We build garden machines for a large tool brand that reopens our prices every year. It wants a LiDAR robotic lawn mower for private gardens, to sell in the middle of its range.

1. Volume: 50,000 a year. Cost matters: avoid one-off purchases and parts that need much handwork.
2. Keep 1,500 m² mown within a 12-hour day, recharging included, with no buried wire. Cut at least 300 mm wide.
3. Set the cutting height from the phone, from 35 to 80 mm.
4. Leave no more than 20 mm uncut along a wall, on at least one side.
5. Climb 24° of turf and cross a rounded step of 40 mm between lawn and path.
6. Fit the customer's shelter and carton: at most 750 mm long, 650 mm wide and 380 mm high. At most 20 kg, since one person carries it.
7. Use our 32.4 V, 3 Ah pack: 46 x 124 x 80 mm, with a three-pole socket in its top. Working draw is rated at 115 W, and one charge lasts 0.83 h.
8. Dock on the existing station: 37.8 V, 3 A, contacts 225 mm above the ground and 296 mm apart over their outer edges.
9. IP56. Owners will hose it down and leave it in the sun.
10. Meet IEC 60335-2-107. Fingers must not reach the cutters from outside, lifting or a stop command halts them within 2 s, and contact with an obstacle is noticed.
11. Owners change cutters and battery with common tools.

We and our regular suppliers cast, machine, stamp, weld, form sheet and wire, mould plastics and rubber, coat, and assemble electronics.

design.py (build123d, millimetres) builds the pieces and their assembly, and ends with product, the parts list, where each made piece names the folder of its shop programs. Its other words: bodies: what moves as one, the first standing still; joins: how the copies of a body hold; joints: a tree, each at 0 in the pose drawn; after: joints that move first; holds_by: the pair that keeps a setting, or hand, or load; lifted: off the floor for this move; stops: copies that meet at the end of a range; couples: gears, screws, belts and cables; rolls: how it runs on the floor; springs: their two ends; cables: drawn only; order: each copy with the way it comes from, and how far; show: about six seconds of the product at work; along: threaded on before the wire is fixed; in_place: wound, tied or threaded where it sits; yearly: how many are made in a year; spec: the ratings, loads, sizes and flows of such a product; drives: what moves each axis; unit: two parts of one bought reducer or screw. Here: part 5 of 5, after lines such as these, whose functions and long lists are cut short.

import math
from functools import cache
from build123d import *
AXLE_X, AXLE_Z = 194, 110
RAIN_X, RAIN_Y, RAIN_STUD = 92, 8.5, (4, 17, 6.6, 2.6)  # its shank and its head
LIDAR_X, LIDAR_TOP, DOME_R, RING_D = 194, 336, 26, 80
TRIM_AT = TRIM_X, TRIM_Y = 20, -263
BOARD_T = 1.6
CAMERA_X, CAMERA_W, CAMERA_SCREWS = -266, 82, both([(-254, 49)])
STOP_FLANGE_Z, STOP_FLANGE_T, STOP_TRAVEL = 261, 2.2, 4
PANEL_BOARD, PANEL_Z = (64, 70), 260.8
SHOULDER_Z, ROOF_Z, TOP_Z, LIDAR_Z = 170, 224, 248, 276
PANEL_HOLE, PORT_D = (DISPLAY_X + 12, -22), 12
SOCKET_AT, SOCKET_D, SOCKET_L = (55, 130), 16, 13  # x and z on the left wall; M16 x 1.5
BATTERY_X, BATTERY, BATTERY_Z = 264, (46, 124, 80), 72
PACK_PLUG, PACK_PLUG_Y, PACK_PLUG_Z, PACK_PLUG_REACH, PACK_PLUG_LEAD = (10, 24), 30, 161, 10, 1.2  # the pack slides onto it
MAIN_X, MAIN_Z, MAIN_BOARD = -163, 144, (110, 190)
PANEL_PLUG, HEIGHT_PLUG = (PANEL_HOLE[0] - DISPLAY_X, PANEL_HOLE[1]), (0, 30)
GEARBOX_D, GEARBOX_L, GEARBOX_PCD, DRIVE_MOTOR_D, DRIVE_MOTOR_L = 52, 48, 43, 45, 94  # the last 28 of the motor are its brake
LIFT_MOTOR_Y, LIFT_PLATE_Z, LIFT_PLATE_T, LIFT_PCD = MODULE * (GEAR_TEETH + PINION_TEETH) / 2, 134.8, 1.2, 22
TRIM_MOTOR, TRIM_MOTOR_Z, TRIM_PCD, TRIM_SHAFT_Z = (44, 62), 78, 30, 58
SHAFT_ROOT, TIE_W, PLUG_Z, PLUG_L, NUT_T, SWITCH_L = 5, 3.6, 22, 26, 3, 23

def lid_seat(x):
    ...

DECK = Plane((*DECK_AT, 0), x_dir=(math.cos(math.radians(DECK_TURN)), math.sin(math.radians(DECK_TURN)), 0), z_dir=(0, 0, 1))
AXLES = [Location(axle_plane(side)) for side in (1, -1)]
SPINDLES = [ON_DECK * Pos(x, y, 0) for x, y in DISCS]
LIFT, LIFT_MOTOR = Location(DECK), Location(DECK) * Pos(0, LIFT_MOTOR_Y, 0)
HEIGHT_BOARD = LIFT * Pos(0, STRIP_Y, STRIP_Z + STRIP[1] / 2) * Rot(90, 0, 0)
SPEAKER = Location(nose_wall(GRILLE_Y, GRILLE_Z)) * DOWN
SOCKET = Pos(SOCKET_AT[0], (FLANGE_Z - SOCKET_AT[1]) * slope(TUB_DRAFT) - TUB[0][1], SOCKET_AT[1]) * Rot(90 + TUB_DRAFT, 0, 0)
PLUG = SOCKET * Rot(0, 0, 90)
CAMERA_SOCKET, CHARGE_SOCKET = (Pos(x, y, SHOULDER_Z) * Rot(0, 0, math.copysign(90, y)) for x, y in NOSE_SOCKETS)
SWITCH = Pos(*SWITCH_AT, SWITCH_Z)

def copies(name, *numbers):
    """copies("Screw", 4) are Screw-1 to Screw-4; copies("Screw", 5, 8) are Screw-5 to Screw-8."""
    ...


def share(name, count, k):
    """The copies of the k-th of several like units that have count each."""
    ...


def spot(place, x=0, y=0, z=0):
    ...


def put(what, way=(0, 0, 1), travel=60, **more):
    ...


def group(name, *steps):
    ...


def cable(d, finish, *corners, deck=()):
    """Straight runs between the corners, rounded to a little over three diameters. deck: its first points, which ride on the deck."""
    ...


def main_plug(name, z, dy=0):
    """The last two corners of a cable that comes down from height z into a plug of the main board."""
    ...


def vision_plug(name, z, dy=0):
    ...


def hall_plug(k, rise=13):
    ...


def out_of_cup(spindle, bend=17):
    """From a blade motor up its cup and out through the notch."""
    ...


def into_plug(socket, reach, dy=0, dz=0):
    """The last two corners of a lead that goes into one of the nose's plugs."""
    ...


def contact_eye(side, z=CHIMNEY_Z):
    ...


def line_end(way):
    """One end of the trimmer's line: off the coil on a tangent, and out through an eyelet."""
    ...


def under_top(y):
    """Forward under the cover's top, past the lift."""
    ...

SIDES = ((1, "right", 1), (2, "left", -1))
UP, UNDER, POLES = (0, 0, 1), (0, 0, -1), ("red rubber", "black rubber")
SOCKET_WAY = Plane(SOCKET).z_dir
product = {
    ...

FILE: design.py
    # Rails: the battery gives 32.4 V (27 to 37.8), 3.5 A at work and 10 A at most, through its protection board, a 10 A fuse and a transistor on the
    #   main board. The main switch under the hatch turns that transistor on; with it off, every driver and rail is dead.
    #   The charging contacts bring 37.8 V 3 A through the charge socket, a 5 A fuse and a diode. Converters on the main board make 12 V 3 A, 5 V 1 A
    #   and 3.3 V 0.5 A, and one on the vision board makes 5 V 2 A from the 12 V, which the controller cuts while the mower sleeps.
    # Drive motors (2.2 A peak) and blade motors (2.4 A peak): a DRV8313 each on the main board, on the battery rail, and an eight-core cable that also
    #   carries their Hall sensors (5 V). Three transistors beside each driver are its brake: they short a wheel's phases, and a disc's through 3.3 ohm each.
    #   Two more cores in each drive motor's cable feed the spring-shut brake on its tail: a transistor opens it with 24 V and holds it open with 12 V, 1 W.
    #   The stop latch and the main switch cut that current, and the brake shuts.
    #   Every Hall line, and the trimmer's tacho, has a pull-up to 3.3 V and a filter at its plug.
    # Trimmer (2.7 A peak, its driver built in): a 5 A fuse and a transistor switch its supply, and a 10 ohm resistor brakes it; supply, speed and tacho
    #   run in four cores through the trimmer socket.
    # Lift motor (12 V): a DRV8871 holds it to 0.43 A, which is 120 N against an end stop; the screw locks itself.
    # Stop button: two linear Hall sensors, 3.3 V, on a window comparator. A press of 10 ms, a lost magnet or a broken lead clears a latch, which shuts off
    #   the wheel, blade, trimmer and lift drivers and puts the brakes on, whatever the controller does. Only the start key sets it again.
    # Four bump, two lift and three height sensors (linear, 3.3 V), the rain studs, the battery's thermistor and the panel (3.3 V, I2C): inputs of the controller.
    #   The rain studs reach it past an ESD diode and through 10k.
    #   It slows the mower to 0.25 m/s where LiDAR or camera see anything within a metre, so that the wheels stop within the shell's stroke.
    #   A blow on the trimmer's hood, which is fixed to the chassis, shows in the inertial unit and in the wheels' current.
    # LiDAR (12 V 0.4 A), camera (5 V 0.4 A, through the camera socket) and speaker: on the vision board. It also gathers the cover's sensors, the panel and
    #   the main switch, and one flat lead of 20 cores joins it to the main board.
    "cables": [
        cable(5.5, "red rubber", (BATTERY_X, PACK_PLUG_Y, PACK_PLUG_Z + 2.5), (BATTERY_X, PACK_PLUG_Y, 184), (190, 55, 182), (140, 92, 156), (85, 139, 151), (-85, 139, 151), (-117, 110, 176), *main_plug("battery", 176)),
        cable(5, "black rubber", spot(AXLES[0], z=-GEARBOX_L - DRIVE_MOTOR_L), (AXLE_X, 6, AXLE_Z), (150, 6, 146), (80, 130, 158), (-70, 130, 158), (-105, 116, 156), (-141, 96, 174), *main_plug("right drive", 174)),
        cable(5, "black rubber", spot(AXLES[1], z=-GEARBOX_L - DRIVE_MOTOR_L), (AXLE_X, -6, AXLE_Z), (150, -6, 146), (85, -120, 151), (-65, -124, 151), (-130, -104, 174), *main_plug("left drive", 174)),
        *[cable(5, "black rubber", *main_plug(f"{hand} blade", MAIN_Z + 2), deck=out_of_cup(SPINDLES[k - 1])) for k, hand, _ in SIDES],  # each hangs in a free bow, which takes up the deck's travel
        cable(5, "black rubber", (*TRIM_AT, TRIM_MOTOR_Z + TRIM_MOTOR[1]), (*TRIM_AT, 160), (34, -214, 162), spot(PLUG, PLUG_L + 25, 0, PLUG_Z), spot(PLUG, PLUG_L, 0, PLUG_Z)),
        cable(4, "black rubber", spot(SOCKET, z=-SOCKET_L), spot(SOCKET, z=-SOCKET_L - 13.4), (65, -126, 163), (10, -133, 160), (-70, -134, 148), (-118, -124, 150), (-152, -108, 162), *main_plug("trimmer", 166)),
        cable(3.5, "black rubber", spot(LIFT_MOTOR, z=LIFT_PLATE_Z + LIFT_PLATE_T + 65), spot(LIFT_MOTOR, z=214), (-75, 12, 214), (-98, 16, 170), *main_plug("lift", 168)),
        cable(3.2, "grey rubber", spot(HEIGHT_BOARD, *HEIGHT_PLUG, BOARD_T), spot(HEIGHT_BOARD, *HEIGHT_PLUG, BOARD_T + 11), spot(HEIGHT_BOARD, -46, HEIGHT_PLUG[1], BOARD_T + 11), (48, -30, 228), *under_top(-49), (-78, -24, 206), (-98, -14, 170), *main_plug("height", 168)),
        # From the cover to the tub: a flat lead in two folds and the charging lead in a loop, which both reach with the cover 120 up
        cable(3, "grey rubber", *vision_plug("main", 186)[::-1], (-112, 0, 186), (-112, 0, 166), *main_plug("vision", 166)),
        cable(4, "black rubber", spot(CHARGE_SOCKET, z=-SOCKET_L), spot(CHARGE_SOCKET, z=-SOCKET_L - 14), (-238, -62, 143), (-209, -62, 153), (-209, 44, 153), (-186, 58, 176), *main_plug("charge", 176)),
        # In the cover
        cable(3.5, "grey rubber", spot(CAMERA_SOCKET, z=-SOCKET_L), spot(CAMERA_SOCKET, z=-SOCKET_L - 12), (-233, 52, 145), (-216, 52, 161), *vision_plug("nose", 161)),
        cable(3.5, "grey rubber", (*PANEL_HOLE, PANEL_Z), (*PANEL_HOLE, 237), (15, -44, 237), (-30, -44, 230), (-66, -62, 206), (-110, -66, 184), *vision_plug("panel", 184)),
        cable(3.5, "grey rubber", (LIDAR_X, 0, LIDAR_Z), (LIDAR_X, 0, 212), (118, -25, 212), (82, -59, 237), *under_top(-59), (-78, -50, 208), (-104, -24, 186), *vision_plug("lidar", 186)),
        *[cable(1.2, "blue rubber", spot(SWITCH, 0, dy, -SWITCH_L), spot(SWITCH, 0, dy, -SWITCH_L - 12), (-118, 16 + dy / 2, 215), (-118, 16 + dy / 2, 190), *vision_plug("switch", 190, dy / 2)) for dy in (-2.5, 2.5)],
        *[lead for k, hand, side in SIDES for lead in (
            cable(3.2, "grey rubber", *hall_plug(k - 1), (-150, side * 132, 149), (-176, side * 104, 186), *vision_plug(f"{hand} front bump", 186)),
            cable(3.2, "grey rubber", *hall_plug(k + 1), (240, side * 135, 150), (110, side * 144, 160), (70, side * 145, 153), (-90, side * 144, 161), (-140, side * 122, 161), (-165, side * 96, 186), *vision_plug(f"{hand} rear bump", 186)),
            cable(3.2, "grey rubber", *hall_plug(k + 5, 42), (-104, side * 35, 186), *vision_plug(f"{hand} stop", 186)),
            cable(3.2, "grey rubber", *hall_plug(k + 3, 17), (-186, side * 117, 146), (-190, side * 112, 186), *vision_plug(f"{hand} caster", 186)),
        )],
        # In the top: every lead ends in one of the two plugs, and lies in a loop that lets the top stand 120 up
        cable(3.5, "grey rubber", (-256, -CAMERA_W / 2, 203), (-256, -72, 203), (-256, -72, 227), (-254, 44, 227), (-240, 66, 217), *into_plug(CAMERA_SOCKET, 15)),
        *[cable(1, finish, spot(SPEAKER, d, 0, -5), spot(SPEAKER, d, 0, -15), (-243 + d, 56, 211 + d), (-243 + d, -8, 211 + d), (-233 + d, -8, 211 + d), (-226 + d, 58, 208 + d), *into_plug(CAMERA_SOCKET, 10, -3, d)) for d, finish in zip((0.6, -0.6), POLES)],
        cable(2.2, POLES[0], contact_eye(1), contact_eye(1, 214), (-222, 86, 214), (-222, -58, 214), *into_plug(CHARGE_SOCKET, 10, 1.2, 1.2)),
        cable(2.2, POLES[1], contact_eye(-1), contact_eye(-1, 182), (-226, -126, 182), (-224, -126, 216), (-243, -88, 216), (-245, -70, 194), *into_plug(CHARGE_SOCKET, 13, -1.2, 1.2)),
        *[cable(1.4, "blue rubber", (RAIN_X, side * RAIN_Y, lid_seat(RAIN_X) - RAIN_STUD[1] - 4), (RAIN_X, side * RAIN_Y, 253), (138 + side, -10, 262), (138 + side, -50, 272), (100, -72 - side, 268), (-20, -75 - side, 255), (-205, -76 - side, 235), (-221, -76 - side, 234), (-221, -76 - side, 198 - side), *into_plug(CHARGE_SOCKET, 12, 0, -1.5 - 0.8 * side)) for side in (1, -1)],
        line_end(1), line_end(-1),
    ],
    "order": [
        {"put": ["Tub-1"]},
        put("Trimmer socket-1", SOCKET_WAY, 70),
        {"put": ["Socket nut-1"], "path": [[round(-11 * v, 3) for v in SOCKET_WAY], [0, 0, 70]]},
        put(["Thrust bush-1", "Battery plug-1", "Shoe pin-1", *copies("Guide rod", 2)], travel=200),
        put(copies("Battery plug screw", 2)),
        put(copies("Boot", 2), travel=100),
        put(copies("Boot ring", 2)),
        put(copies("Boot screw", 8)),
        group("lift screw", {"put": ["Lead screw-1", "Lead nut-1"]}, put("Lift shoe-1", travel=90), put(copies("Nut screw", 2), UNDER), put("Lift gear-1", UNDER, 30), put("Gear washer-1", UNDER, 30)),
        put("@lift screw", travel=200),
        group("lift drive", {"put": ["Lift gearbox-1", "Lift motor-1", "Lift motor shaft-1"]}, put("Lift plate-1", UNDER, 30), put(copies("Lift motor screw", 4), UNDER, 30), put("Lift pinion-1", UNDER, 30), put("Pinion clip-1", -DECK.x_dir, 30)),
        put("@lift drive", travel=150),
        put(copies("Lift plate screw", 4), travel=150),
        *[group(f"bush {k}", {"put": [f"Rod bush-{k}"]}, put(f"Bush clip-{k}", UP, 20)) for k in (1, 2)],
        group("deck", {"put": ["Carrier-1"]}, put("@bush 1"), put("@bush 2"), put(copies("Bush clip", 3, 4), UNDER, 20), put("Height magnet-1"), put(copies("Motor O-ring", 2), travel=120),
              *[put([f"Blade motor-{k}", f"Blade motor shaft-{k}"], travel=140) for k in (1, 2)], put(copies("Blade motor screw", 8), UNDER, 30)),
        put("@deck", travel=200),
        put("Height board-1", travel=150),
        group("tower", {"put": ["Lift tower-1"]}, put("Tower bush-1", UNDER, 120)),
        put("@tower", travel=150),
        put(copies("Tower screw", 4), travel=150),
        {"put": copies("Cup tie", 2), "in_place": "tied"},
        put("Deck guard-1", UNDER),
        put(copies("Deck guard screw", 4), UNDER),
        put(copies("Disc hub", 2), UNDER),
        put(copies("Spindle screw", 2), UNDER),
        *[step for k, hand, side in SIDES for step in (
            group(f"{hand} caster", {"put": [f"Caster fork-{k}"]}, put(f"Caster stem-{k}", UNDER, 130),
                  group(f"{hand} holder", {"put": [f"Caster holder-{k}"]}, put(f"Stem bush-{2 * k - 1}", UNDER, 20), put(f"Stem bush-{2 * k}", UP, 20)),
                  put(f"@{hand} holder", UP, 40), put(f"Stem clip-{k}", (-1, 0, 0), 30), put(f"Caster magnet-{k}", UP, 10),
                  group(f"{hand} caster wheel", {"put": [f"Caster wheel-{k}"]}, {"put": [f"Caster tyre-{k}"], "in_place": "poured"}, put(f"Axle bush-{2 * k - 1}", (0, 1, 0), 20), put(f"Axle bush-{2 * k}", (0, -1, 0), 20)),
                  put(f"@{hand} caster wheel", UNDER, 80), put(f"Caster axle-{k}", (0, -1, 0)), put(f"Axle clip-{k}", (-1, 0, 0), 60)),
            put(f"@{hand} caster", UNDER, 120),
            put(share("Holder screw", 2, k), UNDER, 140),
            group(f"{hand} drive", {"put": [f"Drive gearbox-{k}", f"Drive motor-{k}", f"Drive shaft-{k}"]},
                  group(f"{hand} mount", {"put": [f"Motor mount-{k}"]}, put([f"Drive bearing inner ring-{k}", f"Drive bearing outer ring-{k}"], (0, -side, 0))),
                  put(f"@{hand} mount", (0, side, 0), 70), put(share("Gearbox screw seal", 4, k), (0, side, 0)), put(share("Gearbox screw", 4, k), (0, side, 0)),
                  put(f"Shaft seal-{k}", (0, side, 0)), put(f"Drive O-ring-{k}", (0, -side, 0), 160)),
            put(f"@{hand} drive", (0, side, 0), 160),
            put(share("Mount screw", 4, k), (0, side, 0)),
            put(f"Wheel hub-{k}", (0, side, 0)),
            put(f"Hub screw-{k}", (0, side, 0)),
        )],
        put("Main board-1", travel=120),
        put(copies("Main board screw", 6), travel=120),
        put("Cover seal-1", travel=120),
        group("cover", {"put": ["Cover-1"]}, put(copies("Hall board", 6) + copies("Stop board", 2), UNDER, 110), put(copies("Hall screw", 8), UNDER, 110),
              put(["Camera socket-1", "Charge socket-1"], travel=130), put(["Main switch-1", "Main switch button-1"]), put(["Camera socket nut-1", "Charge socket nut-1", "Switch nut-1"], UNDER, 110),
              put("Heat spreader-1", UNDER, 80), put(copies("Spreader screw", 4), UNDER, 80),
              group("vision", {"put": ["Vision board-1"]}, put("Processor-1", UP, 10), put("Thermal pad-1", UP, 10)), put("@vision", UNDER, 80), put(copies("Vision board screw", 4), UNDER, 80),
              put(["Vent-1", "LiDAR O-ring-1", "Panel board-1"], travel=130),
              put(copies("Panel screw", 4)), group("window", {"put": ["Display window-1"]}, put("Key mat-1", UNDER, 20)), put("@window"),
              put(["LiDAR base-1", "LiDAR dome-1", "LiDAR rotor-1"]), put(copies("LiDAR screw", 3), travel=70)),
        put("@cover", travel=120),
        put(copies("Cover screw", 14), travel=200),
        group("shell", {"put": ["Shell-1"]}, put("Front skirt-1", UNDER, 200), put(copies("Skirt screw", 8), UNDER, 200),
              group("tail", {"put": ["Rear skirt-1"]}, put("Tail panel-1", (1, 0, 0), 130), put(copies("Tail screw", 3), (-1, 0, 0), 260)),
              put("@tail", UNDER, 240), put(copies("Arch screw", 4), UNDER, 220), put(copies("Foot insert", 4) + copies("Bump magnet", 4), UNDER, 160), put(copies("Shell foot", 4), UNDER, 160)),
        put("@shell", travel=320),
        put(copies("Foot screw", 4), UNDER, 160),
        put(copies("Stop spring", 2), travel=100),
        group("top", {"put": ["Lid-1"]}, put(copies("Rain stud", 2), UP, 40), put(copies("Rain terminal", 2), UNDER, 20), put("Hatch-1", UNDER), put("Hatch magnet-1", UNDER),
              group("stop button", {"put": ["Stop button-1"]}, put(copies("Stop magnet", 2), UNDER, 20)), put("@stop button", UNDER, 70),
              group("band", {"put": ["Band-1"]}, put("Hatch magnet-2")), put("@band", UNDER, 90), put(copies("Band screw", 6), UNDER, 90),
              group("nose", {"put": ["Nose-1"]}, put("Camera pane-1", (-1, 0, 0), 30), {"put": ["Speaker-1"], "path": [[12, 0, 0], [0, 0, 70]]}, put("Camera gasket-1", UP, 80), put("Camera-1", UP, 80), put(copies("Camera screw", 2), UP, 80),
                    put(copies("Charging contact", 2), (-1, 0, 0), 90)),
              put("@nose", UNDER, 80), put(copies("Nose screw", 4), UNDER, 90)),
        put(["Camera plug-1", "Charge plug-1"], travel=130),  # their leads have loops, so they reach while the top is held over its place
        put("@top", travel=190),
        put(copies("Lid screw", 4)),
        put(copies("Post screw", 2), UNDER, 160),
        put("Cowl-1"),
        put(copies("Cowl screw", 3)),
        put("LiDAR ring-1"),

        *[step for k, hand, side in SIDES for step in (
            group(f"{hand} wheel", {"put": [f"Wheel-{k}"]}, {"put": [f"Tyre-{k}"], "in_place": "poured"}, put(f"Wheel ring-{k}", (0, side, 0), 30), put(share("Ring screw", 3, k), (0, -side, 0))),
            put(f"@{hand} wheel", (0, side, 0), 80),
            put(share("Wheel screw", 3, k), (0, side, 0)),
            put(f"Wheel cap-{k}", (0, side, 0)),
            group(f"{hand} disc", {"put": [f"Disc-{k}"]}, put(share("Disc insert", 3, k), UNDER, 20), put(share("Blade", 3, k), UNDER, 20), put(share("Blade screw", 3, k), UNDER, 20)),
            put(f"@{hand} disc", UNDER, 80),
            put(share("Disc screw", 3, k), UNDER, 80),
        )],
        put("Battery-1", UNDER, 160),
        put("Battery pad-1", UNDER, 80),
        group("battery lid", {"put": ["Battery lid-1"]}, put("Battery gasket-1", UP, 20)),
        put("@battery lid", UNDER, 80),
        put(copies("Battery screw", 4), UNDER, 80),
        {"put": ["Trimmer plug-1"], "path": [[round(10 * v, 3) for v in SOCKET_WAY], [0, 0, -30], [-10, -14, 0], [0, 0, -130]]},
        group("trimmer", {"put": ["Trimmer arm-1"]}, put(["Trimmer motor-1", "Trimmer motor shaft-1"], UP, 90), put(copies("Trimmer motor screw", 4), UNDER, 30),
              group("head", {"put": ["Trimmer head-1"]}, *[{"put": [f"Eyelet-{k}"], "path": [[-6 * way, 0, 0], [0, 0, -20]]} for k, _, way in SIDES], put(copies("Pawl spring", 2), UNDER, 40), put(copies("Feed pawl", 2), UNDER, 40)),
              put("@head", UNDER, 40), put("Head screw-1", UNDER, 40)),
        put("@trimmer", UNDER, 150),
        put(copies("Arm screw", 4), UNDER, 130),
        group("hood", {"put": ["Trimmer guard-1"]}, put("Brush-1"), put("Trimmer hood-1"), put(copies("Hood screw", 4), UNDER, 40), put("Line knife-1", UNDER, 30), put(copies("Knife screw", 2), UNDER, 40)),
        put("@hood", (0, -1, 0), 100),
        put(copies("Trimmer guard screw", 2), UNDER, 130),
        put("Spool-1", UNDER, 70),
        {"put": ["Trimmer line-1"], "in_place": "wound"},
        put("Spool cap-1", UNDER, 50),
    ],
    "show": [
        {"move": {"cutting height": 20, "lidar": 720}, "seconds": 1},
        {"move": {"cutting height": -20, "lidar": 1440, "right disc": 720, "left disc": -720}, "seconds": 1.5},
        {"move": {"roll": 500, "lidar": 3600, "right disc": 4320, "left disc": -4320, "trimmer": 5400}, "seconds": 3, "steady": True},
        {"move": {"stop button": STOP_TRAVEL}, "seconds": 0.5},
    ],
    "spec": {"size": [680, 583, 336], "grams": 18000, "volts": 32.4, "watts": 117, "ip": 56, "run_hours": 0.83},
}
